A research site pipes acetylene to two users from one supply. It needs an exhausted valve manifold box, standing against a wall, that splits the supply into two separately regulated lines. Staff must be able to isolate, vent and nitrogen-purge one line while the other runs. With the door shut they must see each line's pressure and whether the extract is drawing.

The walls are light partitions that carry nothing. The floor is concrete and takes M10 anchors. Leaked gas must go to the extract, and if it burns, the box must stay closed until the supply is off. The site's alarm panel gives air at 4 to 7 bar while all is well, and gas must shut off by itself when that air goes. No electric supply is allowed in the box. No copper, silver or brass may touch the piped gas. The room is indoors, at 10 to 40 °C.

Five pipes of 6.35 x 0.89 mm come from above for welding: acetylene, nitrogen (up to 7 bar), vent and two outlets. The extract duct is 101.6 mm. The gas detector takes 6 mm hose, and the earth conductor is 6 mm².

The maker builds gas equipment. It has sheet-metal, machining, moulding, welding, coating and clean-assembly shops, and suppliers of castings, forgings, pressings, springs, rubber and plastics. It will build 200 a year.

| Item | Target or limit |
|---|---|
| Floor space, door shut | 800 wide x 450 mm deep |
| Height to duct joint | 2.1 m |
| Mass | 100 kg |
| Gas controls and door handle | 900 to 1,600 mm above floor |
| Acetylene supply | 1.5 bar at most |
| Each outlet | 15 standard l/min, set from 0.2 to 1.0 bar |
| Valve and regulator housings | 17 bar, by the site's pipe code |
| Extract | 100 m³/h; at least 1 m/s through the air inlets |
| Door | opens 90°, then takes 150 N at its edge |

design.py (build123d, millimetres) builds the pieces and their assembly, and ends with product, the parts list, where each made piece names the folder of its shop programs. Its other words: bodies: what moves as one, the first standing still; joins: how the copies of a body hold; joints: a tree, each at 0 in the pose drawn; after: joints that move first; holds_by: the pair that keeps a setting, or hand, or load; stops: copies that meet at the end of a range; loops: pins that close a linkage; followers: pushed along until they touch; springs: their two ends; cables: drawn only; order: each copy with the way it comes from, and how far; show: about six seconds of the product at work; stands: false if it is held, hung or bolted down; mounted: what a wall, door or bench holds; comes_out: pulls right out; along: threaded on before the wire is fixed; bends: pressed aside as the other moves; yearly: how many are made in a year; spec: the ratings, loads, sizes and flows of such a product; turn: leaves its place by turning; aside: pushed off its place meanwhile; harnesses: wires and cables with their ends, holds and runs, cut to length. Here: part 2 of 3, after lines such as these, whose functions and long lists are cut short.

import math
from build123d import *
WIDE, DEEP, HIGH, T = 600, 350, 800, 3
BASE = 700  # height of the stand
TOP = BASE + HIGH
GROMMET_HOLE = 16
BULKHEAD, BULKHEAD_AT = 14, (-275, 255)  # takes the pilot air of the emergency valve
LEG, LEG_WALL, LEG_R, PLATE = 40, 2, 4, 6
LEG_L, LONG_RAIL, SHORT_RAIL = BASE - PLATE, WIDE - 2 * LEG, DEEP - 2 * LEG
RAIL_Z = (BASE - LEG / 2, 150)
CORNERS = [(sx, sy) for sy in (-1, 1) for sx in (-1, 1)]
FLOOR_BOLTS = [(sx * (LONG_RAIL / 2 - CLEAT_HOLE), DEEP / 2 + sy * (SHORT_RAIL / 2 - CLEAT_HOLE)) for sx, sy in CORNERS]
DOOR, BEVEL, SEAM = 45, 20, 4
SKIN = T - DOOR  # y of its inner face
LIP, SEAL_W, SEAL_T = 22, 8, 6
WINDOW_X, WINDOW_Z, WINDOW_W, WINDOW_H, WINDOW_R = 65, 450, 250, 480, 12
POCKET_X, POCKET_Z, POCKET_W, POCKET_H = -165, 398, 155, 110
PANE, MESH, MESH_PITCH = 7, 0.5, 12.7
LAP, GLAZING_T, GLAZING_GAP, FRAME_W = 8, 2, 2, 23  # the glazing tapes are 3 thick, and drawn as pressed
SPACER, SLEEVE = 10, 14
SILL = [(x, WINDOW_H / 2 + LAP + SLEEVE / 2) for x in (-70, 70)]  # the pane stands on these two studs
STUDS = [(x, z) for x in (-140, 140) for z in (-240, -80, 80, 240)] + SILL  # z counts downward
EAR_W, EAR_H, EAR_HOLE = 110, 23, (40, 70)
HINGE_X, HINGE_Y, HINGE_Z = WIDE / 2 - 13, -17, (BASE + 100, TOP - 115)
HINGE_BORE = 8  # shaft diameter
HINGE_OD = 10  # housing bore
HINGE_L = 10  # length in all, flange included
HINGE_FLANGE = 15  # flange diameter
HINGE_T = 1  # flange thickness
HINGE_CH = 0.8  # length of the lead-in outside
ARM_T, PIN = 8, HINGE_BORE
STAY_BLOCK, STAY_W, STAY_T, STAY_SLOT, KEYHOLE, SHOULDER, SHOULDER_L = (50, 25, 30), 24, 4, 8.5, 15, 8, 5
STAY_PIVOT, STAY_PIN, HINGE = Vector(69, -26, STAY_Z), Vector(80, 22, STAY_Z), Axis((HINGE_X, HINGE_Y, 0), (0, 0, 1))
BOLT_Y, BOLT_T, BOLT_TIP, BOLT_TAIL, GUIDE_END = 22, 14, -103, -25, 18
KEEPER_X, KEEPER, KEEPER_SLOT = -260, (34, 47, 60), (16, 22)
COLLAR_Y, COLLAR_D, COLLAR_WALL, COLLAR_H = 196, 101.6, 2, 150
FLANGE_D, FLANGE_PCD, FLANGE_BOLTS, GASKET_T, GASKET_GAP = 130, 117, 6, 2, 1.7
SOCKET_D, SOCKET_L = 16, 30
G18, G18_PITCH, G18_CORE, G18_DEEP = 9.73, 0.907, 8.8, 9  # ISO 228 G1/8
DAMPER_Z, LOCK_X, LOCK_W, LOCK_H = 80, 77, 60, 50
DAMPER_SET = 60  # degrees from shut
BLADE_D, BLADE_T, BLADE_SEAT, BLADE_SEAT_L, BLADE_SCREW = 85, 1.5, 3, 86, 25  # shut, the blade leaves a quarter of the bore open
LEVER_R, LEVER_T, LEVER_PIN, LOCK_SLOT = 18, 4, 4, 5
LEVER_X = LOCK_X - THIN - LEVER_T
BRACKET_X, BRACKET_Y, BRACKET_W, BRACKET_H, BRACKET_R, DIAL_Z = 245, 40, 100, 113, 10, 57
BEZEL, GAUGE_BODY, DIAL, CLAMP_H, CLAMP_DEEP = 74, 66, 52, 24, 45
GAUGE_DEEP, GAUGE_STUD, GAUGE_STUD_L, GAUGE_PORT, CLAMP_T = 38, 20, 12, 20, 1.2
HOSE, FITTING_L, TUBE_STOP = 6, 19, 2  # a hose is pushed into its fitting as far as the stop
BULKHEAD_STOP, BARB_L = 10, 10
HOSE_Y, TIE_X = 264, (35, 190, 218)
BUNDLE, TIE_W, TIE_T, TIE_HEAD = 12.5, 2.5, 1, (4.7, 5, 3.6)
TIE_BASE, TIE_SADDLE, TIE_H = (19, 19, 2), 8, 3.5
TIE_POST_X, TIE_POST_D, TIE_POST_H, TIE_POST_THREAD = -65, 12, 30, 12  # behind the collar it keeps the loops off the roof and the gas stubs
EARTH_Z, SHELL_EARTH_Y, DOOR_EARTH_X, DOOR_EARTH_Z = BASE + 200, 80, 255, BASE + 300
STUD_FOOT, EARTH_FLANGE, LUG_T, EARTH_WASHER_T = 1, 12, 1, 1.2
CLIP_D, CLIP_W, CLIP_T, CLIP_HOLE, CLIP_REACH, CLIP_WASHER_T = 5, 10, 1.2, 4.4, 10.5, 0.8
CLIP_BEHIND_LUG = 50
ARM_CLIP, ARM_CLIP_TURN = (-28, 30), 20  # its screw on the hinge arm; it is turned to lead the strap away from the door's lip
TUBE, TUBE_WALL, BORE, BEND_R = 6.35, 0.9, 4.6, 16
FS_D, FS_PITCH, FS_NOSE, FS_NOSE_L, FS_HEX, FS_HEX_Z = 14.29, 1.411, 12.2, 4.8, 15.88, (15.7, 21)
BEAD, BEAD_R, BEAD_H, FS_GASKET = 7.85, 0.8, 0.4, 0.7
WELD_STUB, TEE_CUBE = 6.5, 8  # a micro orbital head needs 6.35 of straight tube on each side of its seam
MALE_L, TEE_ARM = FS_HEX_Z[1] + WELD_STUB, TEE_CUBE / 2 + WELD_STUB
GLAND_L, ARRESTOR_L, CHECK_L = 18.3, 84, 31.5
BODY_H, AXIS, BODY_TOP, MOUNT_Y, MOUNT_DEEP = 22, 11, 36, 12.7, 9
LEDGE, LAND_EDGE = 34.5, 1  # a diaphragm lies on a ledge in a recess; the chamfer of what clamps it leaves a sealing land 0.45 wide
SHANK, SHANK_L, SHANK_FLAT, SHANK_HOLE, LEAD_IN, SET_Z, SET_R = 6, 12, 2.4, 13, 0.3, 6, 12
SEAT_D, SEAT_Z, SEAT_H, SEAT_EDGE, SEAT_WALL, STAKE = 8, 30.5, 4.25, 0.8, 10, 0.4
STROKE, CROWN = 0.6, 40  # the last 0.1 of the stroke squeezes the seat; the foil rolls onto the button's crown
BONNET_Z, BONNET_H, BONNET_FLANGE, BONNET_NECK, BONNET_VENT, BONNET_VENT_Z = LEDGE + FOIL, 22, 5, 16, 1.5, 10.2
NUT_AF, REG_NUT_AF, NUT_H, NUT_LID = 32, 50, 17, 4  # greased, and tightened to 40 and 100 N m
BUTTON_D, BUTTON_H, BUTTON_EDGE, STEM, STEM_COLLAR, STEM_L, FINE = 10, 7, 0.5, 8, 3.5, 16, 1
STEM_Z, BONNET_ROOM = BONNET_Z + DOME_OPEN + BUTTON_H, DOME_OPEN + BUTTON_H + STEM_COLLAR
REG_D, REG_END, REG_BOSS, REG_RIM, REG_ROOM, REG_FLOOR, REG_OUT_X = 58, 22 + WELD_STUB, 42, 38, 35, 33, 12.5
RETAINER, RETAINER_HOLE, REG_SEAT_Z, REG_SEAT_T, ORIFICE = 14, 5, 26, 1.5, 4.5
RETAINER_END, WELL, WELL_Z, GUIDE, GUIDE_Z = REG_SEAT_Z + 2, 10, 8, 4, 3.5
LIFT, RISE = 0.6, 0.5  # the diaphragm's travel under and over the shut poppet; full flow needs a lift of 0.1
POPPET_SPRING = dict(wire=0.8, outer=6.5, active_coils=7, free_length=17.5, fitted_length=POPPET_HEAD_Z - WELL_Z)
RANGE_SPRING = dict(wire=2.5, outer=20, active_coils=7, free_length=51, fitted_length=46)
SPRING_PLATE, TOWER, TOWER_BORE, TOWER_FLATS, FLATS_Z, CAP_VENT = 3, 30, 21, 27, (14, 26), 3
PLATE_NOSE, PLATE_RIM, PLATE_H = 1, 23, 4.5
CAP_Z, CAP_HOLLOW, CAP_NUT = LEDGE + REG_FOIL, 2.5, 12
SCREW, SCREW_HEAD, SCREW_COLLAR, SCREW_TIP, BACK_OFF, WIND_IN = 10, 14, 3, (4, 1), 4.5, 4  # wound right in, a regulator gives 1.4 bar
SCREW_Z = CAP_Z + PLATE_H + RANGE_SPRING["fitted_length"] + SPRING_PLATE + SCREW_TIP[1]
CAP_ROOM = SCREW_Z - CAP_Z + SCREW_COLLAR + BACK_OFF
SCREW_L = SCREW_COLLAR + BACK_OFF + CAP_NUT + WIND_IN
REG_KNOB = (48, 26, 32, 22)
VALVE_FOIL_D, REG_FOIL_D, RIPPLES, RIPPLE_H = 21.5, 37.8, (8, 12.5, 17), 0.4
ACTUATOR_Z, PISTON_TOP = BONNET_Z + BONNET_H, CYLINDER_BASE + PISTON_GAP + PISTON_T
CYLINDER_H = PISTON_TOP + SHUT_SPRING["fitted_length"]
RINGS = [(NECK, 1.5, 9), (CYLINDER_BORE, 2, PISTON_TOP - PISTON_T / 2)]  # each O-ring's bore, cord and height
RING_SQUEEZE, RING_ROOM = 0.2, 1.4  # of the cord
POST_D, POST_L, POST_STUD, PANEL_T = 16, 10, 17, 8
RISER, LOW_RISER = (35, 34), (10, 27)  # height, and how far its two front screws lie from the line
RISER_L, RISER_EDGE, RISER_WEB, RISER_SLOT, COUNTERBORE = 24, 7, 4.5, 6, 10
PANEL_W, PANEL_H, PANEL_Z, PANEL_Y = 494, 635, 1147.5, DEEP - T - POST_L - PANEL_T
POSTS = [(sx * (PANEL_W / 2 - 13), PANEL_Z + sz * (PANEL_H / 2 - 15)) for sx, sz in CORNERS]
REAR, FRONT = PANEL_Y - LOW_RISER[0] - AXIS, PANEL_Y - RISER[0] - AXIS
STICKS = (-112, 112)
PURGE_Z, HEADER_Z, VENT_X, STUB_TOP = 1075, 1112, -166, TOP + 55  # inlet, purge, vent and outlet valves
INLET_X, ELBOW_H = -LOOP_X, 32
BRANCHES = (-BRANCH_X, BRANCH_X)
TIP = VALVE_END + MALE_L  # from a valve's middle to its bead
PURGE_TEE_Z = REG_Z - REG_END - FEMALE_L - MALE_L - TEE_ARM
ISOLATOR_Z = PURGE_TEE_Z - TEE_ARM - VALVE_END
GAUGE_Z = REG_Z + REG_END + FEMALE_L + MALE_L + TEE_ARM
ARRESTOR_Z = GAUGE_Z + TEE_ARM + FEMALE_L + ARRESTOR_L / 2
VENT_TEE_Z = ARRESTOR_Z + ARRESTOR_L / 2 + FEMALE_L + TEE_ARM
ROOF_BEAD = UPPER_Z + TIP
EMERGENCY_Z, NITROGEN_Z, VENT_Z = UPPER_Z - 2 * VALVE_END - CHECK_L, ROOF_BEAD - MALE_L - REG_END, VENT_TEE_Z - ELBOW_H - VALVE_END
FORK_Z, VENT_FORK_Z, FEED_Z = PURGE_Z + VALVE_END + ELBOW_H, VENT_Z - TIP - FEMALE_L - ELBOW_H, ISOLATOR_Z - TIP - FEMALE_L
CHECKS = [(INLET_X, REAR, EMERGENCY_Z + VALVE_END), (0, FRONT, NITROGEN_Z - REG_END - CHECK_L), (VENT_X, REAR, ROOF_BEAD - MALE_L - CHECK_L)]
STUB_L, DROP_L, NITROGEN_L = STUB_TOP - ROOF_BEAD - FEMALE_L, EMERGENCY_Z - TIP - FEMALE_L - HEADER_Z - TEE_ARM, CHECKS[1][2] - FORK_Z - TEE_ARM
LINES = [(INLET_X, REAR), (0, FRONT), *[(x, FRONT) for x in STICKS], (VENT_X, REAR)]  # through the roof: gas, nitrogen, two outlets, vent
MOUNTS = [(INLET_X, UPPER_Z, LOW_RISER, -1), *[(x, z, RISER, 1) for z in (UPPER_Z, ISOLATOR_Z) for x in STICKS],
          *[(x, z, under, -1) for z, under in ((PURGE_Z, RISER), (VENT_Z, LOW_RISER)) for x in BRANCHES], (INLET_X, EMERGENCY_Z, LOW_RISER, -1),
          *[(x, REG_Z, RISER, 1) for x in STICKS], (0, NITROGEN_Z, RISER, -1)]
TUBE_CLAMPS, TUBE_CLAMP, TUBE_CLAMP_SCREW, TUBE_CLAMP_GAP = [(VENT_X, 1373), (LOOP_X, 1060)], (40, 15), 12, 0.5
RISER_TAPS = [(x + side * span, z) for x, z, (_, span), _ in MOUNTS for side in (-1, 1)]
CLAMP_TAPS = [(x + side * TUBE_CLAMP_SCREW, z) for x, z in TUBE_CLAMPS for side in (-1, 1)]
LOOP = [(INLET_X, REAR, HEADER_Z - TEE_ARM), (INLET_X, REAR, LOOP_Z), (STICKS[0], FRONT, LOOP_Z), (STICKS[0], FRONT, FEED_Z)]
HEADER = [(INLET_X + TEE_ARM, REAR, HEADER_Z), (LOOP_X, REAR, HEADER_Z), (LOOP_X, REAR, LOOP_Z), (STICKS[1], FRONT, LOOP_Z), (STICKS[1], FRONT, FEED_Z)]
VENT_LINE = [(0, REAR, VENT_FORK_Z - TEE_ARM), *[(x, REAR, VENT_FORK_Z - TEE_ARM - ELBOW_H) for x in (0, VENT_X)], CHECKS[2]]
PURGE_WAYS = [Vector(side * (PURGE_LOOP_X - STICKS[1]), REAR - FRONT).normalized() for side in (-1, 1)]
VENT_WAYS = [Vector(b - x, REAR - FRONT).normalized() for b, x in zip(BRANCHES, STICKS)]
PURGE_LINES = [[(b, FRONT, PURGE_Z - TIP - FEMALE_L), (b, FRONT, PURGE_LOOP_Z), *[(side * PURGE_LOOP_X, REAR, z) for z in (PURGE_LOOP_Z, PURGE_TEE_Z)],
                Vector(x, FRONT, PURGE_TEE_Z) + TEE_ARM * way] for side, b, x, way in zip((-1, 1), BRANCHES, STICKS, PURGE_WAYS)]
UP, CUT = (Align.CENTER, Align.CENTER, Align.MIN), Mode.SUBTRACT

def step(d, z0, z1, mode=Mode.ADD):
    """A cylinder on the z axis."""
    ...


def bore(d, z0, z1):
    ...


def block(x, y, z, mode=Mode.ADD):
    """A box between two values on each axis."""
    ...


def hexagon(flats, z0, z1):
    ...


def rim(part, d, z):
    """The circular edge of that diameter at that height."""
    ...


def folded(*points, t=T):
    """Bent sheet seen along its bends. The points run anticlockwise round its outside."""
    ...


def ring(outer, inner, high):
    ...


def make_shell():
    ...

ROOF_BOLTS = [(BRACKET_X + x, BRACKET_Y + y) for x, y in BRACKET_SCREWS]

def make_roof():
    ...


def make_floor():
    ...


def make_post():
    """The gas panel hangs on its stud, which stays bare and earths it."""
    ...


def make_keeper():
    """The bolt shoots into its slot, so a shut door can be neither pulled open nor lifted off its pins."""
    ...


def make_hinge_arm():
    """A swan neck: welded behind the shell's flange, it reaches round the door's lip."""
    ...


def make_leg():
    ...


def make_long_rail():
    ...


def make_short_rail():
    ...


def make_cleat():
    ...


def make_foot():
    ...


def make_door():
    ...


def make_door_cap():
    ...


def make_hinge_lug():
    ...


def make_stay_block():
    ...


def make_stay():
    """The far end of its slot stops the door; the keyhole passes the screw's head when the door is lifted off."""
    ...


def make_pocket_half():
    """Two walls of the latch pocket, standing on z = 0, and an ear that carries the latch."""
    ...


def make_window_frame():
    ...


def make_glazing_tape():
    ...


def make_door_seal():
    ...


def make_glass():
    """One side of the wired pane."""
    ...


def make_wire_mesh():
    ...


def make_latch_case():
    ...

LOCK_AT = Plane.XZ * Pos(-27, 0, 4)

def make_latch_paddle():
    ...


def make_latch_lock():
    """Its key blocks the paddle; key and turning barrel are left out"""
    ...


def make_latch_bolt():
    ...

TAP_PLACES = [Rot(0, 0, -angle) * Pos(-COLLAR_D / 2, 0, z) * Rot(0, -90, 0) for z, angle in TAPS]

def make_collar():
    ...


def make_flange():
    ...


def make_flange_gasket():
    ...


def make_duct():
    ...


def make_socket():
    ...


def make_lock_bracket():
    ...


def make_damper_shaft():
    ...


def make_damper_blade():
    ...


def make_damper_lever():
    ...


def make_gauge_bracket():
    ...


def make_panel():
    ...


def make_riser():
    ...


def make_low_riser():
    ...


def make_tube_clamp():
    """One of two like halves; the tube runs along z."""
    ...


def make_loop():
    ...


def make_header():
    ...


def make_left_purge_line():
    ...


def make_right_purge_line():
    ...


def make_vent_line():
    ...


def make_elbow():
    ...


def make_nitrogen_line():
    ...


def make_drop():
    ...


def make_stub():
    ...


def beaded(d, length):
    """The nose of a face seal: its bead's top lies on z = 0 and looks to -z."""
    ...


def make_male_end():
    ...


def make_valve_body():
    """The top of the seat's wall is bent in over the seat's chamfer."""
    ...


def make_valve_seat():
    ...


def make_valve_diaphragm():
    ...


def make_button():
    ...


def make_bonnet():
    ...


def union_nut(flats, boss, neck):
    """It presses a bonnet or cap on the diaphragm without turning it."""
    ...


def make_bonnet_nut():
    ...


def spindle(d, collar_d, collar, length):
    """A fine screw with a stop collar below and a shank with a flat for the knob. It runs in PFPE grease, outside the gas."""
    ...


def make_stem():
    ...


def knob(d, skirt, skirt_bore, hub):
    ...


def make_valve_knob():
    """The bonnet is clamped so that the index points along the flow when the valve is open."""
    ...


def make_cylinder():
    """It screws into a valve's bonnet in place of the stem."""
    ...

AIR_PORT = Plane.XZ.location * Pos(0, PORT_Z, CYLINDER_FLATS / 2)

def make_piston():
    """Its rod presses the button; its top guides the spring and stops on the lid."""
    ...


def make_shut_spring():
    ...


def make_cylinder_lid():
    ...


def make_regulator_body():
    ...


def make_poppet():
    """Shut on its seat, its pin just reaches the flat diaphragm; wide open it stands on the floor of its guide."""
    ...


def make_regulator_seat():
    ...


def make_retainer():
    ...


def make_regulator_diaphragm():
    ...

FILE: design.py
def make_spring_plate():
    spigot = RANGE_SPRING["outer"] - 2 * RANGE_SPRING["wire"] - 0.4
    with BuildPart() as plate:
        step(TOWER_BORE - 0.4, 0, SPRING_PLATE)
        step(spigot, 0, 2 * SPRING_PLATE)
        chamfer(rim(plate, spigot, 2 * SPRING_PLATE), 0.5)
    return plate.part


def make_diaphragm_plate():
    """Its rim stops on the cap before pressure can overstrain the diaphragm."""
    with BuildPart() as plate:
        with Locations((0, 0, PLATE_H - SPRING_PLATE)):
            add(make_spring_plate())
        step(PLATE_RIM, PLATE_NOSE, CAP_HOLLOW - RISE)
        step(2 * RIPPLES[0], 0, PLATE_NOSE)
    return plate.part


def coil(spring):
    return ring(spring["outer"], spring["outer"] - 2 * spring["wire"], spring["fitted_length"])


def make_poppet_spring():
    return coil(POPPET_SPRING)


def make_range_spring():
    return coil(RANGE_SPRING)


def make_regulator_cap():
    """Its flange is centred in the body's recess; a spanner on its flats holds it still while the nut is tightened."""
    with BuildPart() as cap:
        step(REG_RIM - 0.1, 0, BONNET_FLANGE)
        step(TOWER, 0, CAP_ROOM + CAP_NUT)
        chamfer(rim(cap, TOWER, CAP_ROOM + CAP_NUT), 2)
        chamfer(rim(cap, REG_RIM - 0.1, 0), LAND_EDGE)
        bore(REG_ROOM, 0, CAP_HOLLOW)
        bore(TOWER_BORE, 0, CAP_ROOM)
        bore(SCREW, 0, CAP_ROOM + CAP_NUT)
        for x in ((TOWER_FLATS / 2, TOWER), (-TOWER, -TOWER_FLATS / 2)):
            block(x, (-TOWER, TOWER), FLATS_Z, CUT)
        with Locations(Pos(0, 0, sum(FLATS_Z) / 2) * Rot(0, 90, 0)):  # vent
            bore(CAP_VENT, 0, TOWER)
    return cap.part


def make_regulator_nut():
    return union_nut(REG_NUT_AF, REG_BOSS, TOWER)


def make_regulator_screw():
    """It bears on the spring plate with a small pivot, so that it doesn't wind the spring up."""
    with BuildPart() as part:
        add(spindle(SCREW, SCREW_HEAD, SCREW_COLLAR, SCREW_L))
        step(SCREW_TIP[0], -SCREW_TIP[1], 0)
    return part.part


def make_regulator_knob():
    return knob(*REG_KNOB)


# Bought parts

def make_gland():
    with BuildPart() as gland:
        add(beaded(11.4, 3))
        step(12.65, 3, FS_NOSE_L)
        step(8.9, FS_NOSE_L, 8)
        step(TUBE, 8, GLAND_L)
        bore(BORE, 0, GLAND_L)
    return gland.part


def make_gland_nut():
    """It turns loose on its gland until it is tightened"""
    with BuildPart() as nut:
        hexagon(19.05, -12.7, 7.9)
        bore(FS_D, -12.7, FS_NOSE_L)
        bore(9.1, 0, 7.9)
        with Locations(Plane.XZ):  # leak-test holes
            bore(1.6, -10, 10)
    return nut.part


def make_tee():
    with BuildPart() as tee:
        Box(TEE_CUBE, TEE_CUBE, TEE_CUBE)
        for d, mode in ((TUBE, Mode.ADD), (BORE, CUT)):
            step(d, -TEE_ARM, TEE_ARM, mode)
            with Locations(Plane.YZ):
                step(d, 0, TEE_ARM, mode)
    return tee.part


def make_arrestor():
    end = make_male_end()
    with BuildPart() as can:
        step(22, FS_HEX_Z[1] - ARRESTOR_L / 2, ARRESTOR_L / 2 - FS_HEX_Z[1])
        with Locations(Pos(0, 0, -ARRESTOR_L / 2), Pos(0, 0, ARRESTOR_L / 2) * Rot(180, 0, 0)):
            add(end)
        bore(BORE, -ARRESTOR_L / 2, ARRESTOR_L / 2)
    return can.part


def make_check_valve():
    with BuildPart() as check:
        step(TUBE, 0, CHECK_L)
        step(22, WELD_STUB, CHECK_L - WELD_STUB)
        bore(BORE, 0, CHECK_L)
    return check.part


LINE_DIAL, LINE_DIAL_Z, ARBOR, DRAUGHT_PIVOT = 46, GLAND_L + 20, 2, -19


def make_line_gauge():
    with BuildPart() as case:
        step(LINE_DIAL + 4, GLAND_L, LINE_DIAL_Z + 5)
        fillet(case.edges().filter_by(GeomType.CIRCLE), 1.5)
        bore(LINE_DIAL, LINE_DIAL_Z, LINE_DIAL_Z + 5)
        step(ARBOR, LINE_DIAL_Z, LINE_DIAL_Z + 1.5)
        add([make_gland(), make_gland_nut()])
    return case.part


def make_draught_gauge():
    with BuildPart() as case:
        step(BEZEL, 0, 9)
        fillet(rim(case, BEZEL, 9), 3)
        step(GAUGE_BODY, -GAUGE_DEEP, 0)
        bore(DIAL, 2, 9)
        with Locations((0, DRAUGHT_PIVOT)):
            step(ARBOR, 2, 3.5)
        with GridLocations(2 * GAUGE_STUD, 0, 2, 1):
            step(3, -GAUGE_DEEP - GAUGE_STUD_L, -GAUGE_DEEP)
        with GridLocations(0, 2 * GAUGE_PORT, 1, 2):  # barbs for hose of 4 bore; the lower is the low side
            step(4.5, -GAUGE_DEEP - BARB_L, -GAUGE_DEEP)
            bore(2.5, -GAUGE_DEEP - BARB_L, -GAUGE_DEEP)
    return case.part


def make_gauge_clamp():
    """It stands on the bracket's back and pulls the gauge in by its two studs."""
    x = BEZEL / 2 + CLAMP_T
    with BuildPart() as clamp:
        extrude(folded((x, T), (x, CLAMP_DEEP), (-x, CLAMP_DEEP), (-x, T), t=CLAMP_T), CLAMP_H / 2, both=True)
        with Locations(Plane.XZ), GridLocations(2 * GAUGE_STUD, 0, 2, 1):
            bore(3.4, -CLAMP_DEEP, 0)
    return clamp.part


def dial(d, centre, r, start, sweep_angle, ticks):
    with BuildPart() as face:
        with BuildSketch():
            Circle(d / 2)
            with Locations((0, centre)):
                Circle(ARBOR / 2, mode=CUT)
                for count, length in ((ticks, 2), (6, 4)):
                    with PolarLocations(r - length / 2, count, start, sweep_angle, endpoint=True):
                        Rectangle(length, 0.4, mode=CUT)
        extrude(amount=0.5)
    return face.part


def pointer(length):
    """It turns with the pressure; arbor and movement are one with the case"""
    with BuildPart() as hand:
        with BuildSketch():
            Circle(2.5)
            Polygon((0, -0.8), (length, -0.25), (length, 0.25), (0, 0.8), align=None)
            Circle(ARBOR / 2, mode=CUT)
        extrude(amount=0.5)
    return hand.part


def make_push_in_fitting():
    with BuildPart() as fitting:
        step(G18, -6, 0)
        hexagon(13, 0, 5)
        step(11.8, 5, 16.5)
        step(10, 16.5, FITTING_L)
        bore(4.5, -6, TUBE_STOP)
        bore(HOSE + 0.2, TUBE_STOP, FITTING_L)
    return fitting.part


def make_bulkhead_union():
    with BuildPart() as union:
        hexagon(17, 0, 4)
        step(BULKHEAD, -22, 0)
        step(10, -25, 7)
        bore(HOSE + 0.2, -25, 7)
    return union.part


def make_o_ring(d, cord):
    """As it lies stretched in its groove."""
    return Torus((d - cord * (1 - RING_SQUEEZE)) / 2, cord / 2)


def make_earth_clip():
    """A P-clip, screwed shut. Its screw stands on the z axis, and the wire runs along y."""
    r = CLIP_D / 2 + CLIP_T
    with BuildPart() as clip:
        with BuildSketch(Plane.XZ):
            Rectangle(CLIP_REACH, 2 * CLIP_T, align=(Align.MAX, Align.MIN))
            with Locations((-CLIP_REACH, r)):
                Circle(r)
                Circle(CLIP_D / 2, mode=CUT)
        extrude(amount=CLIP_W / 2, both=True)
        step(CLIP_W, 0, 2 * CLIP_T)
        bore(CLIP_HOLE, 0, 2 * CLIP_T)
    return clip.part


def make_grommet():
    with BuildPart() as grommet:
        step(21, 0, 2)
        step(GROMMET_HOLE, -T, 0)
        step(21, -T - 2, -T)
        bore(5, -T - 2, 2)  # stretched by the tube
    return grommet.part


def tie(high):
    """A cable tie drawn round the hoses, which lie along x at that height."""
    with BuildPart() as part:
        with Locations(Plane.YZ * Pos(0, high + BUNDLE / 2)):
            step(BUNDLE + 2 * TIE_T, -TIE_W / 2, TIE_W / 2)
            bore(BUNDLE, -TIE_W / 2, TIE_W / 2)
        with Locations((0, 0, high + BUNDLE + TIE_T / 2)):
            Box(*TIE_HEAD, align=UP)
    return part.part


def make_tie_mount():
    with BuildPart() as mount:
        Box(*TIE_BASE, align=UP)
        Box(TIE_SADDLE, TIE_SADDLE, TIE_H - TIE_T / 2, align=UP)
        add(tie(TIE_H))
    return mount.part


def make_tie_post():
    with BuildPart() as post:
        step(TIE_POST_D, 0, TIE_POST_H - TIE_T / 2)
        bore(4, 0, TIE_POST_THREAD)
        add(tie(TIE_POST_H))
    return post.part


def make_hinge_bush():
    with BuildPart() as bush:
        with Locations((0, 0, HINGE_T - HINGE_L)):
            Cylinder(HINGE_OD / 2, HINGE_L, align=(Align.CENTER, Align.CENTER, Align.MIN))
        chamfer(bush.edges().filter_by(GeomType.CIRCLE).sort_by(Axis.Z)[0], HINGE_CH, HINGE_CH * math.tan(math.radians(30)), reference=bush.faces().filter_by(GeomType.CYLINDER)[0])
        Cylinder(HINGE_FLANGE / 2, HINGE_T, align=(Align.CENTER, Align.CENTER, Align.MIN))
        Cylinder(HINGE_BORE / 2, 3 * HINGE_L, mode=Mode.SUBTRACT)
        rims = bush.edges().filter_by(GeomType.CIRCLE)
        chamfer(rims.group_by(Axis.Z)[-1].sort_by(SortBy.RADIUS)[0], 0.3 * HINGE_T)
        fillet(rims.group_by(Axis.Z)[-1].sort_by(SortBy.RADIUS)[-1], 0.2 * HINGE_T)
    return bush.part


def make_weld_stud(flange=6.5, d=5, length=20):
    with BuildPart() as stud:
        step(flange, 0, STUD_FOOT)
        step(d, 0, length)
    return stud.part


def screw(d, length, head_d, head_h, key, dome_r=0.3):
    with BuildPart() as part:
        step(head_d, 0, head_h)
        fillet(rim(part, head_d, head_h), dome_r)
        step(d, -length, 0)
        with BuildSketch(Plane.XY.offset(head_h)):
            RegularPolygon(key / 2, 6, major_radius=False)
        extrude(amount=-head_h / 2, mode=CUT)
    return part.part


def button_screw(d, length):
    head_d, head_h, key = {4: (7.6, 2.2, 2.5), 5: (9.5, 2.75, 3), 6: (10.5, 3.3, 4)}[d]
    return screw(d, length, head_d, head_h, key, 0.8 * head_h)


def hex_nut(d, flats, high):
    with BuildPart() as nut:
        hexagon(flats, 0, high)
        bore(d, 0, high)
    return nut.part


def make_panel_nut():
    """Teeth under its flange bite through the panel's anodising; they are left out"""
    with BuildPart() as nut:
        add(hex_nut(6, 10, 6))
        add(ring(14.2, 6, 1.5))
    return nut.part


def make_stay_screw():
    with BuildPart() as part:
        with Locations((0, 0, SHOULDER_L)):
            add(screw(6, SHOULDER_L + 9.5, 13, 5.5, 4))
        step(SHOULDER, 0, SHOULDER_L)
    return part.part


def rod(d, z0, z1):
    with BuildPart() as part:
        step(d, z0, z1)
        chamfer(part.edges().filter_by(GeomType.CIRCLE), d / 10)
    return part.part


def make_wing_nut():
    with BuildPart() as nut:
        Cone(6, 4.8, 7.8, align=UP)
        with BuildSketch(Plane.XZ):
            Polygon((5, 2.8), (15, 13.8), (10.2, 15.6), (3.5, 7.8), align=None)
            mirror(about=Plane.YZ)
        extrude(amount=1.2, both=True)
        bore(6, 0, 16)
    return nut.part


# Places

def facing(x, y, z, along=(1, 0, 0)):
    """A piece whose z looks out of the cabinet's front."""
    return Plane((x, y, z), x_dir=along, z_dir=(0, -1, 0)).location


def bead(x, y, z, way):
    """The bead of a male face seal; z points to its female partner, up or down."""
    return Pos(x, y, z) * Rot(0 if way > 0 else 180, 0, 0)


def aimed(at, way, up=(0, 0, 1)):
    """A piece whose x points that way."""
    return Plane(at, x_dir=way, z_dir=up).location


OVER, SIDE = Rot(180, 0, 0), Plane.YZ.location
SEATS = [facing(x, PANEL_Y - high, z, (0, 0, way)) for x, z, (high, _), way in MOUNTS]
VALVES, REGULATORS = SEATS[:10], SEATS[10:]
HAND_VALVES, ACTUATOR = VALVES[:-1], VALVES[-1] * Pos(0, 0, ACTUATOR_Z) * Rot(0, 0, -45)  # its port is turned clear of the riser's screws
MOUNT_SCREWS = [place * Pos(0, y) * OVER for place in SEATS for y in (-MOUNT_Y, MOUNT_Y)]
# Tees: the sticks' gauge, purge and vent tees; then the forks of gas, nitrogen and vent
TEES = [*[aimed((x, FRONT, z), way) for z, ways in ((GAUGE_Z, [(0, -1, 0)] * 2), (PURGE_TEE_Z, PURGE_WAYS), (VENT_TEE_Z, VENT_WAYS)) for x, way in zip(STICKS, ways)],
        Pos(INLET_X, REAR, HEADER_Z), aimed((0, FRONT, FORK_Z), (0, 0, 1), (1, 0, 0)), aimed((0, REAR, VENT_FORK_Z), (0, 0, -1), (1, 0, 0))]
# Elbows: from the nitrogen's fork to the purge valves, from the sticks to the vent valves, from these to the vent's fork
ELBOWS = [place * Pos(TEE_ARM, 0) for place in [*[aimed((0, FRONT, FORK_Z), (side, 0, 0)) for side in (-1, 1)], *TEES[4:6],
                                                *[aimed((0, REAR, VENT_FORK_Z), (side, 0, 0), (0, 0, -1)) for side in (-1, 1)]]]
PURGE_COPIES = ["Left purge line-1", "Right purge line-1"]
# Each union is a male end, a gasket, a gland and a nut: its place, and the two copies that the ends are welded to.
UNIONS = [*[(bead(*LINES[n], ROOF_BEAD, 1), host, f"Stub-{n + 1}")
            for n, host in enumerate(("Valve body-1", "Regulator body-3", "Valve body-2", "Valve body-3", "Check valve-3"))],
          (bead(INLET_X, REAR, EMERGENCY_Z - TIP, -1), "Valve body-10", "Drop-1"),
          *[(bead(x, FRONT, ISOLATOR_Z - TIP, -1), f"Valve body-{n}", feed) for x, n, feed in zip(STICKS, (4, 5), ("Loop-1", "Header-1"))],
          *[(bead(x, FRONT, PURGE_TEE_Z + TEE_ARM + MALE_L, 1), f"Tee-{n + 2}", f"Regulator body-{n}") for n, x in enumerate(STICKS, 1)],
          *[(bead(x, FRONT, GAUGE_Z - TEE_ARM - MALE_L, -1), f"Tee-{n}", f"Regulator body-{n}") for n, x in enumerate(STICKS, 1)],
          *[(bead(x, FRONT, PURGE_Z - TIP, -1), f"Valve body-{n}", line) for x, n, line in zip(BRANCHES, (6, 7), PURGE_COPIES)],
          *[(bead(x, REAR, VENT_Z - TIP, -1), f"Valve body-{n + 7}", f"Elbow-{n + 4}") for n, x in enumerate(BRANCHES, 1)]]
GAUGE_PORTS = [facing(x, FRONT - TEE_ARM - MALE_L, GAUGE_Z) for x in STICKS]
ARRESTOR_PORTS = [bead(x, FRONT, ARRESTOR_Z + way * ARRESTOR_L / 2, way) for way in (-1, 1) for x in STICKS]
MALES = [u[0] for u in UNIONS] + GAUGE_PORTS
GLANDS = [place * Pos(0, 0, FS_GASKET) for place in [u[0] for u in UNIONS] + ARRESTOR_PORTS]
LINE_GAUGES = [place * Pos(0, 0, FS_GASKET) for place in GAUGE_PORTS]
STEMS = [place * Pos(0, 0, STEM_Z) for place in HAND_VALVES]
SCREWS = [place * Pos(0, 0, SCREW_Z) for place in REGULATORS]
KNOBS = [place * Pos(0, 0, STEM_L) for place in STEMS] + [place * Pos(0, 0, SCREW_L) for place in SCREWS]
WINDOW = facing(WINDOW_X, SKIN, BASE + WINDOW_Z) * OVER
FRAME_Z = PANE + 2 * GLAZING_GAP
LATCH = Pos(POCKET_X, 0, BASE + POCKET_Z)
LATCH_BOLTS = [LATCH * facing(sx * EAR_HOLE[0], 0, sz * EAR_HOLE[1]) for sx, sz in CORNERS]
HINGES = [Pos(HINGE_X, HINGE_Y, z) for z in HINGE_Z]
STAY = aimed(STAY_PIVOT, STAY_PIN - STAY_PIVOT)
# Earth studs, masked from the powder: on the door and inside the shell for the strap, outside it for the site's conductor
EARTHS = [aimed((DOOR_EARTH_X, SKIN, DOOR_EARTH_Z), (0, 0, -1), (0, 1, 0)),
          *[aimed((x, SHELL_EARTH_Y, EARTH_Z), way, (-1, 0, 0)) for x, way in ((WIDE / 2 - T, (0, 0, -1)), (-WIDE / 2, (0, 1, 0)))]]
# A clip takes pull and flexing off each lug: on studs on the door and outside the shell, and screwed to the lower hinge arm
CLIP_STUDS = [place * Pos(CLIP_BEHIND_LUG, CLIP_REACH) * Rot(0, 0, 90) for place in (EARTHS[0], EARTHS[2])]
CLIPS = [*[place * Pos(0, 0, STUD_FOOT) for place in CLIP_STUDS], HINGES[0] * Pos(*ARM_CLIP, ARM_T) * Rot(0, 0, -ARM_CLIP_TURN)]
COLLAR = Pos(0, COLLAR_Y, TOP)
DAMPER = COLLAR * Pos(0, 0, DAMPER_Z) * Rot(DAMPER_SET, 0, 0)
SOCKETS = [COLLAR * place for place in TAP_PLACES]
FITTINGS = [*[place * Pos(0, 0, SOCKET_L) for place in SOCKETS], ACTUATOR * AIR_PORT]
DUCT_BOLTS = [COLLAR * place for place in PolarLocations(FLANGE_PCD / 2, FLANGE_BOLTS)]
DRAUGHT = facing(BRACKET_X, BRACKET_Y, TOP + DIAL_Z)


def copies(part, places, z=0):
    return [place * Pos(0, 0, z) * part for place in places]


if __name__ == "__main__":
    assembly = Compound(children=[
        *copies(make_leg(), [Pos(sx * (WIDE - LEG) / 2, DEEP / 2 + sy * (DEEP - LEG) / 2) for sx, sy in CORNERS], PLATE + LEG_L / 2),  # Leg
        *copies(make_long_rail(), [Pos(0, y, z) * SIDE for z in RAIL_Z for y in (LEG / 2, DEEP - LEG / 2)]),  # Long rail
        *copies(make_short_rail(), [facing(sx * (WIDE - LEG) / 2, DEEP / 2, z) for z in RAIL_Z for sx in (-1, 1)]),  # Short rail
        *copies(make_cleat(), [Pos(sx * LONG_RAIL / 2, DEEP / 2 + sy * SHORT_RAIL / 2, BASE) * Rot(0, 0, a) for (sx, sy), a in zip(CORNERS, (0, 90, 270, 180))]),  # Cleat
        *copies(make_foot(), [Pos(sx * (WIDE - LEG) / 2, DEEP / 2 + sy * (DEEP - LEG) / 2) * Rot(0, 0, 90 - 90 * sx) for sx, sy in CORNERS]),  # Foot
        Pos(0, 0, BASE) * make_shell(),  # Shell-1
        Pos(0, 0, TOP) * make_roof(),  # Roof-1
        Pos(0, 0, BASE) * Rot(0, 180, 0) * make_floor(),  # Floor-1
        *copies(screw(8, 12, 13, 8, 6), [Pos(x, y, BASE + T) for x, y in FLOOR_BOLTS]),  # Floor bolt
        *copies(make_post(), [facing(x, DEEP - T, z) for x, z in POSTS]),  # Post
        Pos(KEEPER_X, T, BASE + POCKET_Z) * make_keeper(),  # Keeper-1
        *copies(make_hinge_arm(), HINGES),  # Hinge arm
        *copies(rod(PIN, 0, 20), HINGES),  # Hinge pin
        *copies(make_grommet(), [Pos(x, y, TOP) for x, y in LINES]),  # Grommet
        Pos(*BULKHEAD_AT, TOP) * make_bulkhead_union(),  # Bulkhead union-1
        Pos(*BULKHEAD_AT, TOP - T) * OVER * hex_nut(BULKHEAD, 17, 4),  # Bulkhead nut-1

        Pos(0, 0, BASE) * make_door(),  # Door-1
        *copies(make_door_cap(), [Pos(0, -SEAM, TOP) * Rot(0, 0, 180), Pos(0, -SEAM, BASE) * OVER]),  # Door cap
        *copies(make_hinge_lug(), HINGES, ARM_T + HINGE_T),  # Hinge lug
        *copies(make_hinge_bush(), [place * OVER for place in HINGES], -ARM_T - HINGE_T),  # Hinge bush
        facing(0, SEAL_T - SEAM, BASE + HIGH / 2) * make_door_seal(),  # Door seal-1
        *copies(make_pocket_half(), [LATCH * facing(0, 0, 0, (sx, 0, 0)) for sx in (1, -1)]),  # Pocket half
        LATCH * make_latch_case(),  # Latch case-1
        LATCH * make_latch_paddle(),  # Latch paddle-1
        LATCH * LOCK_AT * make_latch_lock(),  # Latch lock-1
        LATCH * make_latch_bolt(),  # Latch bolt-1
        LATCH * Pos(BOLT_TAIL, BOLT_Y + BOLT_T / 2) * SIDE * ring(12, 10, GUIDE_END - BOLT_TAIL),  # Latch spring-1
        *copies(button_screw(5, 12), [place * OVER for place in LATCH_BOLTS], 2),  # Latch screw
        *copies(hex_nut(5, 8, 6.2), LATCH_BOLTS, T),  # Latch nut
        *copies(make_glazing_tape(), [WINDOW, WINDOW * Pos(0, 0, FRAME_Z - GLAZING_T)]),  # Glazing tape
        *copies(make_glass(), [WINDOW, WINDOW * Pos(0, 0, (PANE + MESH) / 2)], GLAZING_GAP),  # Glass
        WINDOW * Pos(0, 0, (FRAME_Z - MESH) / 2) * make_wire_mesh(),  # Wire mesh-1
        WINDOW * Pos(0, 0, FRAME_Z) * make_window_frame(),  # Window frame-1
        *copies(make_weld_stud(), [WINDOW * Pos(*p) for p in STUDS]),  # Weld stud
        *copies(ring(SPACER, 5.3, FRAME_Z - 1), [WINDOW * Pos(*p) for p in STUDS], 1),  # Spacer
        *copies(ring(SLEEVE, SPACER, FRAME_Z - 1), [WINDOW * Pos(*p) for p in SILL], 1),  # Setting sleeve
        *copies(hex_nut(5, 8, 4.7), [WINDOW * Pos(*p) for p in STUDS], FRAME_Z + T),  # Window nut
        *copies(make_stay_block(), [Pos(STAY_PIVOT), Pos(STAY_PIN)], -STAY_BLOCK[2]),  # Stay block
        *copies(make_stay_screw(), [Pos(STAY_PIVOT), Pos(STAY_PIN)]),  # Stay screw
        STAY * make_stay(),  # Stay-1
        *copies(make_weld_stud(EARTH_FLANGE), EARTHS),  # Earth stud
        *copies(ring(11, 5.3, EARTH_WASHER_T), EARTHS, STUD_FOOT + LUG_T),  # Earth washer
        *copies(hex_nut(5, 8, 4.7), EARTHS, STUD_FOOT + LUG_T + EARTH_WASHER_T),  # Earth nut
        *copies(make_weld_stud(CLIP_W, 4, 10), CLIP_STUDS),  # Clip stud
        *copies(make_earth_clip(), CLIPS),  # Earth clip
        *copies(ring(9, 4.3, CLIP_WASHER_T), CLIPS, 2 * CLIP_T),  # Clip washer
        *copies(hex_nut(4, 7, 3.2), CLIPS[:2], 2 * CLIP_T + CLIP_WASHER_T),  # Clip nut
        CLIPS[2] * Pos(0, 0, 2 * CLIP_T + CLIP_WASHER_T) * button_screw(4, 12),  # Clip screw-1

        COLLAR * make_collar(),  # Collar-1
        COLLAR * Pos(0, 0, COLLAR_H - T) * make_flange(),  # Collar flange-1
        COLLAR * Pos(0, 0, COLLAR_H) * make_flange_gasket(),  # Flange gasket-1
        COLLAR * Pos(0, 0, COLLAR_H + GASKET_GAP) * make_flange(),  # Duct flange-1
        COLLAR * Pos(0, 0, COLLAR_H + GASKET_GAP) * make_duct(),  # Duct-1
        *copies(button_screw(4, 12), DUCT_BOLTS, COLLAR_H + GASKET_GAP + T),  # Duct screw
        *copies(hex_nut(4, 7, 3.2), DUCT_BOLTS, COLLAR_H - T - 3.2),  # Duct nut

        *copies(button_screw(4, 12), [Pos(x, y, TOP) for x, y in ROOF_BOLTS], T),  # Roof screw
        *copies(hex_nut(4, 7, 3.2), [Pos(x, y, TOP) * OVER for x, y in ROOF_BOLTS], T),  # Roof nut
        *copies(make_socket(), SOCKETS),  # Socket
        *copies(make_push_in_fitting(), FITTINGS),  # Push-in fitting
        COLLAR * Pos(0, 0, DAMPER_Z) * make_lock_bracket(),  # Lock bracket-1
        DAMPER * SIDE * make_damper_shaft(),  # Damper shaft-1
        DAMPER * Pos(0, 0, BLADE_SEAT) * make_damper_blade(),  # Damper blade-1
        *copies(button_screw(4, 8), [DAMPER * Pos(x, 0) for x in (-BLADE_SCREW, BLADE_SCREW)], BLADE_SEAT + BLADE_T),  # Blade screw
        DAMPER * SIDE * Pos(0, 0, LEVER_X) * make_damper_lever(),  # Damper lever-1
        DAMPER * SIDE * Pos(LEVER_R, 0, LEVER_X) * rod(LEVER_PIN, 0, 16),  # Lever pin-1
        DAMPER * SIDE * Pos(0, 0, LOCK_X) * ring(12, 6.4, 1.6),  # Washer-1
        DAMPER * SIDE * Pos(0, 0, LOCK_X + 1.6) * Rot(0, 0, 90 - DAMPER_SET) * make_wing_nut(),  # Wing nut-1
        Pos(BRACKET_X, BRACKET_Y, TOP) * make_gauge_bracket(),  # Gauge bracket-1
        DRAUGHT * make_draught_gauge(),  # Draught gauge-1
        DRAUGHT * Pos(0, 0, 2) * dial(DIAL, DRAUGHT_PIVOT, 32, 55, 70, 26),  # Draught dial-1
        DRAUGHT * Pos(0, DRAUGHT_PIVOT, 2.5) * Rot(0, 0, 125) * pointer(30),  # Draught pointer-1
        DRAUGHT * Pos(0, 0, 7) * Cylinder(DIAL / 2, 1.5),  # Draught cover-1
        Pos(DRAUGHT.position) * make_gauge_clamp(),  # Gauge clamp-1
        *copies(hex_nut(3, 5.5, 2.4), [DRAUGHT * Pos(x, 0) * OVER for x in (-GAUGE_STUD, GAUGE_STUD)], CLAMP_DEEP),  # Clamp nut
        *copies(make_tie_mount(), [Pos(x, HOSE_Y, TOP) for x in TIE_X]),  # Tie mount
        Pos(TIE_POST_X, HOSE_Y, TOP) * make_tie_post(),  # Tie post-1
        Pos(TIE_POST_X, HOSE_Y, TOP - T) * OVER * button_screw(4, 12),  # Roof screw-3

        facing(0, PANEL_Y, PANEL_Z) * make_panel(),  # Panel-1
        *copies(make_panel_nut(), [facing(x, PANEL_Y, z) for x, z in POSTS]),  # Panel nut
        *copies(make_low_riser(), [place for place, mount in zip(SEATS, MOUNTS) if LOW_RISER in mount], -LOW_RISER[0]),  # Low riser
        *copies(make_riser(), [place for place, mount in zip(SEATS, MOUNTS) if RISER in mount], -RISER[0]),  # Riser
        *copies(screw(5, 12, 8.5, 5, 4), MOUNT_SCREWS, RISER_WEB),  # Mount screw
        *copies(screw(5, 12, 8.5, 5, 4), [facing(x, PANEL_Y, z) for x, z in RISER_TAPS], RISER_WEB),  # Riser screw
        *copies(make_tube_clamp(), [Pos(x, REAR, z) * Rot(0, 0, a) for a in (0, 180) for x, z in TUBE_CLAMPS], -TUBE_CLAMP[1] / 2),  # Tube clamp
        *copies(screw(5, 50, 8.5, 5, 4), [facing(x, 2 * REAR - PANEL_Y, z) for x, z in CLAMP_TAPS]),  # Tube clamp screw
        *copies(make_valve_body(), VALVES),  # Valve body
        *copies(make_valve_seat(), VALVES, SEAT_Z),  # Valve seat
        *copies(make_valve_diaphragm(), VALVES, LEDGE),  # Valve diaphragm
        *copies(make_button(), VALVES, STEM_Z - BUTTON_H),  # Button
        *copies(make_bonnet(), VALVES, BONNET_Z),  # Bonnet
        *copies(make_bonnet_nut(), VALVES, BONNET_Z + BONNET_FLANGE),  # Bonnet nut
        *copies(make_stem(), STEMS),  # Stem
        *copies(make_valve_knob(), KNOBS[:len(STEMS)]),  # Valve knob
        ACTUATOR * make_cylinder(),  # Cylinder-1
        ACTUATOR * make_piston(),  # Piston-1
        ACTUATOR * Pos(0, 0, RINGS[0][2]) * make_o_ring(*RINGS[0][:2]),  # Neck ring-1
        ACTUATOR * Pos(0, 0, RINGS[1][2]) * make_o_ring(*RINGS[1][:2]),  # Piston ring-1
        ACTUATOR * Pos(0, 0, PISTON_TOP) * make_shut_spring(),  # Shut spring-1
        ACTUATOR * Pos(0, 0, CYLINDER_H) * make_cylinder_lid(),  # Cylinder lid-1
        *copies(make_regulator_body(), REGULATORS),  # Regulator body
        *copies(make_poppet_spring(), REGULATORS, WELL_Z),  # Poppet spring
        *copies(make_poppet(), REGULATORS),  # Poppet
        *copies(make_regulator_seat(), REGULATORS, REG_SEAT_Z),  # Regulator seat
        *copies(make_retainer(), REGULATORS, REG_SEAT_Z + REG_SEAT_T),  # Retainer
        *copies(make_regulator_diaphragm(), REGULATORS, LEDGE),  # Regulator diaphragm
        *copies(make_diaphragm_plate(), REGULATORS, CAP_Z),  # Diaphragm plate
        *copies(make_spring_plate(), [place * OVER for place in SCREWS], SCREW_TIP[1]),  # Spring plate
        *copies(make_range_spring(), REGULATORS, CAP_Z + PLATE_H),  # Range spring
        *copies(make_regulator_cap(), REGULATORS, CAP_Z),  # Regulator cap
        *copies(make_regulator_nut(), REGULATORS, CAP_Z + BONNET_FLANGE),  # Regulator nut
        *copies(make_regulator_screw(), SCREWS),  # Regulator screw
        *copies(make_regulator_knob(), KNOBS[len(STEMS):]),  # Regulator knob
        *copies(rod(4, -8, 0), [place * Pos(SHANK_FLAT + 8, 0, SET_Z) * SIDE for place in KNOBS]),  # Set screw
        *copies(make_male_end(), [place * OVER for place in MALES]),  # Male end
        *copies(ring(11.9, 5.6, FS_GASKET), MALES + ARRESTOR_PORTS),  # Metal gasket
        *copies(make_gland(), GLANDS),  # Gland
        *copies(make_gland_nut(), GLANDS),  # Gland nut
        *copies(make_tee(), TEES),  # Tee
        *copies(make_arrestor(), [Pos(x, FRONT, ARRESTOR_Z) for x in STICKS]),  # Arrestor
        *copies(make_line_gauge(), LINE_GAUGES),  # Line gauge
        *copies(dial(LINE_DIAL, 0, 21, -45, 270, 26), LINE_GAUGES, LINE_DIAL_Z),  # Line dial
        *copies(pointer(18), [place * Rot(0, 0, 150) for place in LINE_GAUGES], LINE_DIAL_Z + 0.5),  # Line pointer
        *copies(make_stub(), [Pos(x, y, STUB_TOP - STUB_L) for x, y in LINES]),  # Stub
        Pos(INLET_X, REAR, HEADER_Z + TEE_ARM) * make_drop(),  # Drop-1
        Pos(*LOOP[0]) * make_loop(),  # Loop-1
        Pos(*HEADER[0]) * make_header(),  # Header-1
        Pos(0, FRONT, FORK_Z + TEE_ARM) * make_nitrogen_line(),  # Nitrogen line-1
        Pos(*PURGE_LINES[0][0]) * make_left_purge_line(),  # Left purge line-1
        Pos(*PURGE_LINES[1][0]) * make_right_purge_line(),  # Right purge line-1
        Pos(*VENT_LINE[0]) * make_vent_line(),  # Vent line-1
        *copies(make_elbow(), ELBOWS),  # Elbow
        *copies(make_check_valve(), [Pos(*at) for at in CHECKS]),  # Check valve
    ])


def of(name, *numbers):
    return [f"{name}-{n}" for n in numbers]


def every(name, count):
    return of(name, *range(1, count + 1))


def made(name, material, finish, **more):
    return {name: {"folder": name.lower().replace(" ", "_"), "material": material, "finish": finish, **more}}


def bought(name, material, finish, grams, **more):
    return {"bought": name, "material": material, "finish": finish, "grams": grams, **more}


def thread(male, d, pitch, z0, z1, x=0):
    return {"male": male, "d": d, "pitch": pitch, "from": [x, 0, z0], "to": [x, 0, z1]}


def put(names, way=None, travel=100):
    names = [names] if isinstance(names, str) else names
    return {"put": names, **({} if way is None else {"path": way} if isinstance(way[0], list) else {"from": way, "travel": travel})}


def spot(place, z=0):
    return list((place * Pos(0, 0, z)).position)


SHEET, STEEL, SS304, SS316, NICKEL = "steel DC01", "mild steel S235", "stainless steel 304", "stainless steel 316L", "nickel alloy 625"
ALU, WHITE, BRIGHT, BLUE = "aluminium 6061-T6", "white paint", "stainless", "blue anodised"
PADDLE_LATCH = "locking paddle slam latch, rear mounting, black"
WIRED_GLASS = "polished wired glass 7 mm, cut to size"
DRAUGHT_GAUGE = "differential pressure gauge 0 to 250 Pa, bezel 74"
LINE_GAUGE = "high-purity pressure gauge 50, 0 to 2.5 bar, 316L, back entry, face seal 1/4 female"
GLAND = "short weld gland and nut, face seal 1/4, 316L"
BULKHEAD_UNION = "push-in bulkhead union M14 x 1, 6 mm tube, 10 bar, stainless"
NUT_THREAD = [thread(False, FS_D, FS_PITCH, -12.7, -2)]
ABOVE, BELOW, AHEAD, BEHIND, LEFT, RIGHT = [0, 0, 1], [0, 0, -1], [0, -1, 0], [0, 1, 0], [-1, 0, 0], [1, 0, 0]
RETURN_WAY, AIR_WAY = [list(place.z_axis.direction) for place in FITTINGS[2:]]
VALVE_NAMES = ["inlet valve", *[f"{name} {n}" for name in ("outlet valve", "isolator", "purge valve", "vent valve") for n in (1, 2)]]
SHUT = -360 * STROKE / FINE
SERVICE = {f"{name} valve {n}": SHUT for name in ("purge", "vent") for n in (1, 2)}
PURGING = [{f"isolator {n}": SHUT, f"outlet valve {n}": SHUT, f"purge valve {3 - n}": SHUT, f"vent valve {3 - n}": SHUT} for n in (1, 2)]
DRAWING = {f"poppet {n}": -LIFT for n in (1, 2, 3)}
GLAND_HOSTS = [u[2] for u in UNIONS] + of("Tee", 1, 2, 5, 6)
MALE_HOSTS = [u[1] for u in UNIONS] + of("Tee", 1, 2)
ENDS = [*zip(every("Male end", len(MALES)), MALE_HOSTS), *zip(every("Gland", len(GLANDS)), GLAND_HOSTS)]
RISER_COPIES = [f"{'Riser' if under == RISER else 'Low riser'}-{sum(under in m for m in MOUNTS[:n])}" for n, (_, _, under, _) in enumerate(MOUNTS, 1)]
# Each welded run of gas line: a first copy, then each further one with the copy that it butts against and the way it comes from
RUNS = {"inlet": ["Valve body-1", ("Check valve-1", "Valve body-1", BELOW), ("Valve body-10", "Check valve-1", BELOW)],
        "feed": ["Tee-7", ("Drop-1", "Tee-7", ABOVE), ("Loop-1", "Tee-7", BELOW), ("Header-1", "Tee-7", RIGHT)],
        "nitrogen": ["Tee-8", ("Nitrogen line-1", "Tee-8", ABOVE), ("Check valve-2", "Nitrogen line-1", ABOVE), ("Regulator body-3", "Check valve-2", ABOVE),
                     ("Elbow-1", "Tee-8", LEFT), ("Elbow-2", "Tee-8", RIGHT), ("Valve body-6", "Elbow-1", BELOW), ("Valve body-7", "Elbow-2", BELOW)],
        "vent": ["Tee-9", ("Elbow-5", "Tee-9", LEFT), ("Elbow-6", "Tee-9", RIGHT), ("Vent line-1", "Tee-9", BELOW), ("Check valve-3", "Vent line-1", ABOVE)],
        **{name: run for n in (1, 2) for name, run in {
            f"lower {n}": [f"Tee-{n + 2}", (PURGE_COPIES[n - 1], f"Tee-{n + 2}", list(PURGE_WAYS[n - 1])), (f"Valve body-{n + 3}", f"Tee-{n + 2}", AHEAD)],
            f"stick {n}": [f"Regulator body-{n}"], f"tee {n}": [f"Tee-{n}"],
            f"upper {n}": [f"Tee-{n + 4}", (f"Valve body-{n + 1}", f"Tee-{n + 4}", ABOVE), (f"Elbow-{n + 2}", f"Tee-{n + 4}", list(VENT_WAYS[n - 1])),
                           (f"Valve body-{n + 7}", f"Elbow-{n + 2}", BELOW)]}.items()},
        **{f"stub {n}": [f"Stub-{n}"] for n in range(1, len(LINES) + 1)}}
TUBES = ["Stub", "Drop", "Loop", "Header", "Nitrogen line", "Left purge line", "Right purge line", "Vent line", "Elbow"]
LATCH_COPIES = ["Latch case-1", "Latch paddle-1", "Latch lock-1", "Latch bolt-1", "Latch spring-1"]
PANE_COPIES = ["Glass-1", "Wire mesh-1", "Glass-2"]
EARTH_SET, CLIP_SET = ("Earth washer", "Earth nut"), ("Earth clip", "Clip washer", "Clip nut")
EARTH_WIRE = "6 mm2 green-yellow flex"  # it leads off static charge, and carries no current in service


def weld_ends(*hosts):
    """Steps that butt each end against its host for the orbital weld; a gland comes with its nut on."""
    ways = [-p.z_axis.direction for p in [m * OVER for m in MALES] + GLANDS]
    return [put([end] + [end.replace("Gland", "Gland nut")] * end.startswith("Gland"), list(way), 40) for (end, host), way in zip(ENDS, ways) if host in hosts]


def run(name, *steps):
    """A group that is welded first, and then takes those steps."""
    first, *rest = RUNS[name]
    return {"group": name, "steps": [put(first), *[put(copy, way) for copy, _, way in rest], *weld_ends(first, *[copy for copy, _, _ in rest]), *steps]}


def on_riser(n):
    return [put(RISER_COPIES[n - 1], BEHIND), put(of("Mount screw", 2 * n - 1, 2 * n), BEHIND)]


def valve(n):
    """Steps that build a valve on its body; the last valve takes the actuator in place of stem and knob."""
    inside = [put(f"{name}-{n}", AHEAD) for name in ("Valve seat", "Valve diaphragm")]
    if n > len(STEMS):
        piston = {"group": "piston", "steps": [put("Piston-1"), put(["Neck ring-1", "Piston ring-1"], BEHIND)]}
        top = (f"Button-{n}", f"Bonnet-{n}", f"Bonnet nut-{n}", "Cylinder-1", "@piston", "Shut spring-1", "Cylinder lid-1")
        return [*inside, piston, *[put(name, AHEAD) for name in top], put("Push-in fitting-4", AIR_WAY), *on_riser(n)]
    bonnet = {"group": f"bonnet {n}", "steps": [put(f"Stem-{n}"), put(f"Bonnet-{n}", AHEAD, 40), put(f"Button-{n}", BEHIND, 30)]}
    return [*inside, bonnet, *[put(name, AHEAD) for name in (f"@bonnet {n}", f"Bonnet nut-{n}", f"Valve knob-{n}")],
            put(f"Set screw-{n}", list(VALVES[n - 1].x_axis.direction), 30), *on_riser(n)]


def regulator(n):
    cap = [put(f"Regulator cap-{n}"), *[put(f"{name}-{n}", BEHIND) for name in ("Regulator screw", "Spring plate", "Range spring", "Diaphragm plate")]]
    inside = [f"{name}-{n}" for name in ("Poppet spring", "Poppet", "Regulator seat", "Retainer", "Regulator diaphragm")]
    return [{"group": f"cap {n}", "steps": cap}, *[put(name, AHEAD, 150) for name in (*inside, f"@cap {n}", f"Regulator nut-{n}", f"Regulator knob-{n}")],
            put(f"Set screw-{n + len(STEMS)}", list(REGULATORS[n - 1].x_axis.direction), 30), *on_riser(n + len(VALVES))]


def stick(n):
    return [run(f"lower {n}", *valve(n + 3), put(f"Metal gasket-{n + 12}", ABOVE, 30)), run(f"tee {n}"), run(f"upper {n}", *valve(n + 1), *valve(n + 7)),
            run(f"stick {n}", *regulator(n), put(f"Metal gasket-{n + 8}", BELOW), put(f"@lower {n}", BELOW),
                *[put(name, ABOVE) for name in (f"Metal gasket-{n + 10}", f"@tee {n}", f"Metal gasket-{n + 18}", f"Arrestor-{n}", f"Metal gasket-{n + 20}", f"@upper {n}")],
                put(f"Metal gasket-{n + 16}", AHEAD), put([f"Line {part}-{n}" for part in ("gauge", "dial", "pointer")], AHEAD))]


# Ends and holds of the harnesses

def push_in(n):
    return {"on": f"Push-in fitting-{n}", "by": "fitting", "at": spot(FITTINGS[n - 1], TUBE_STOP), "out": list(FITTINGS[n - 1].z_axis.direction)}


def lug(n):
    place = EARTHS[n - 1]
    return {"on": f"Earth stud-{n}", "by": "ring M5", "at": spot(place, STUD_FOOT), "out": list(place.x_axis.direction), "row": list(place.z_axis.direction)}


def clipped(n):
    return {"by": f"Earth clip-{n}", "at": spot(CLIPS[n - 1] * Pos(-CLIP_REACH, 0), CLIP_D / 2 + CLIP_T), "along": list(CLIPS[n - 1].y_axis.direction)}


def tied(copy, x, high=TIE_H):
    return {"by": copy, "at": [x, HOSE_Y, TOP + high + BUNDLE / 2], "along": RIGHT}


def hose(kind, start, end):
    return {"kind": f"{kind} hose 6x4", "d": HOSE, "from": start, "to": end}


product = {
    "name": "Acetylene valve manifold box, two sticks",
    "yearly": 200,
    "pieces": {
        **{k: v for name in ("Shell", "Roof", "Floor", "Keeper", "Door", "Door cap", "Pocket half", "Window frame", "Lock bracket", "Gauge bracket")
           for k, v in made(name, SHEET, WHITE).items()},
        **{k: v for name in ("Leg", "Long rail", "Short rail", "Cleat", "Foot", "Hinge arm", "Hinge lug", "Collar", "Collar flange", "Socket", "Stay block")
           for k, v in made(name, STEEL, WHITE).items()},
        **{k: v for name in ("Duct", "Duct flange", "Damper shaft", "Damper blade", "Damper lever", "Spring plate", "Diaphragm plate", "Range spring", "Shut spring", "Stay")
           for k, v in made(name, SS304, BRIGHT).items()},
        **{k: v for name in (*TUBES, "Poppet", "Poppet spring") for k, v in made(name, SS316, BRIGHT).items()},
        **made("Tube clamp", "acetal (POM)", "black plastic"),
        **made("Post", STEEL, WHITE, threads=[thread(True, 6, 1, POST_L + PANEL_T / 2, POST_L + POST_STUD)]),
        **made("Flange gasket", "rubber CR", "black rubber"),
        **{k: v for name in ("Panel", "Riser", "Low riser") for k, v in made(name, ALU, "aluminium").items()},
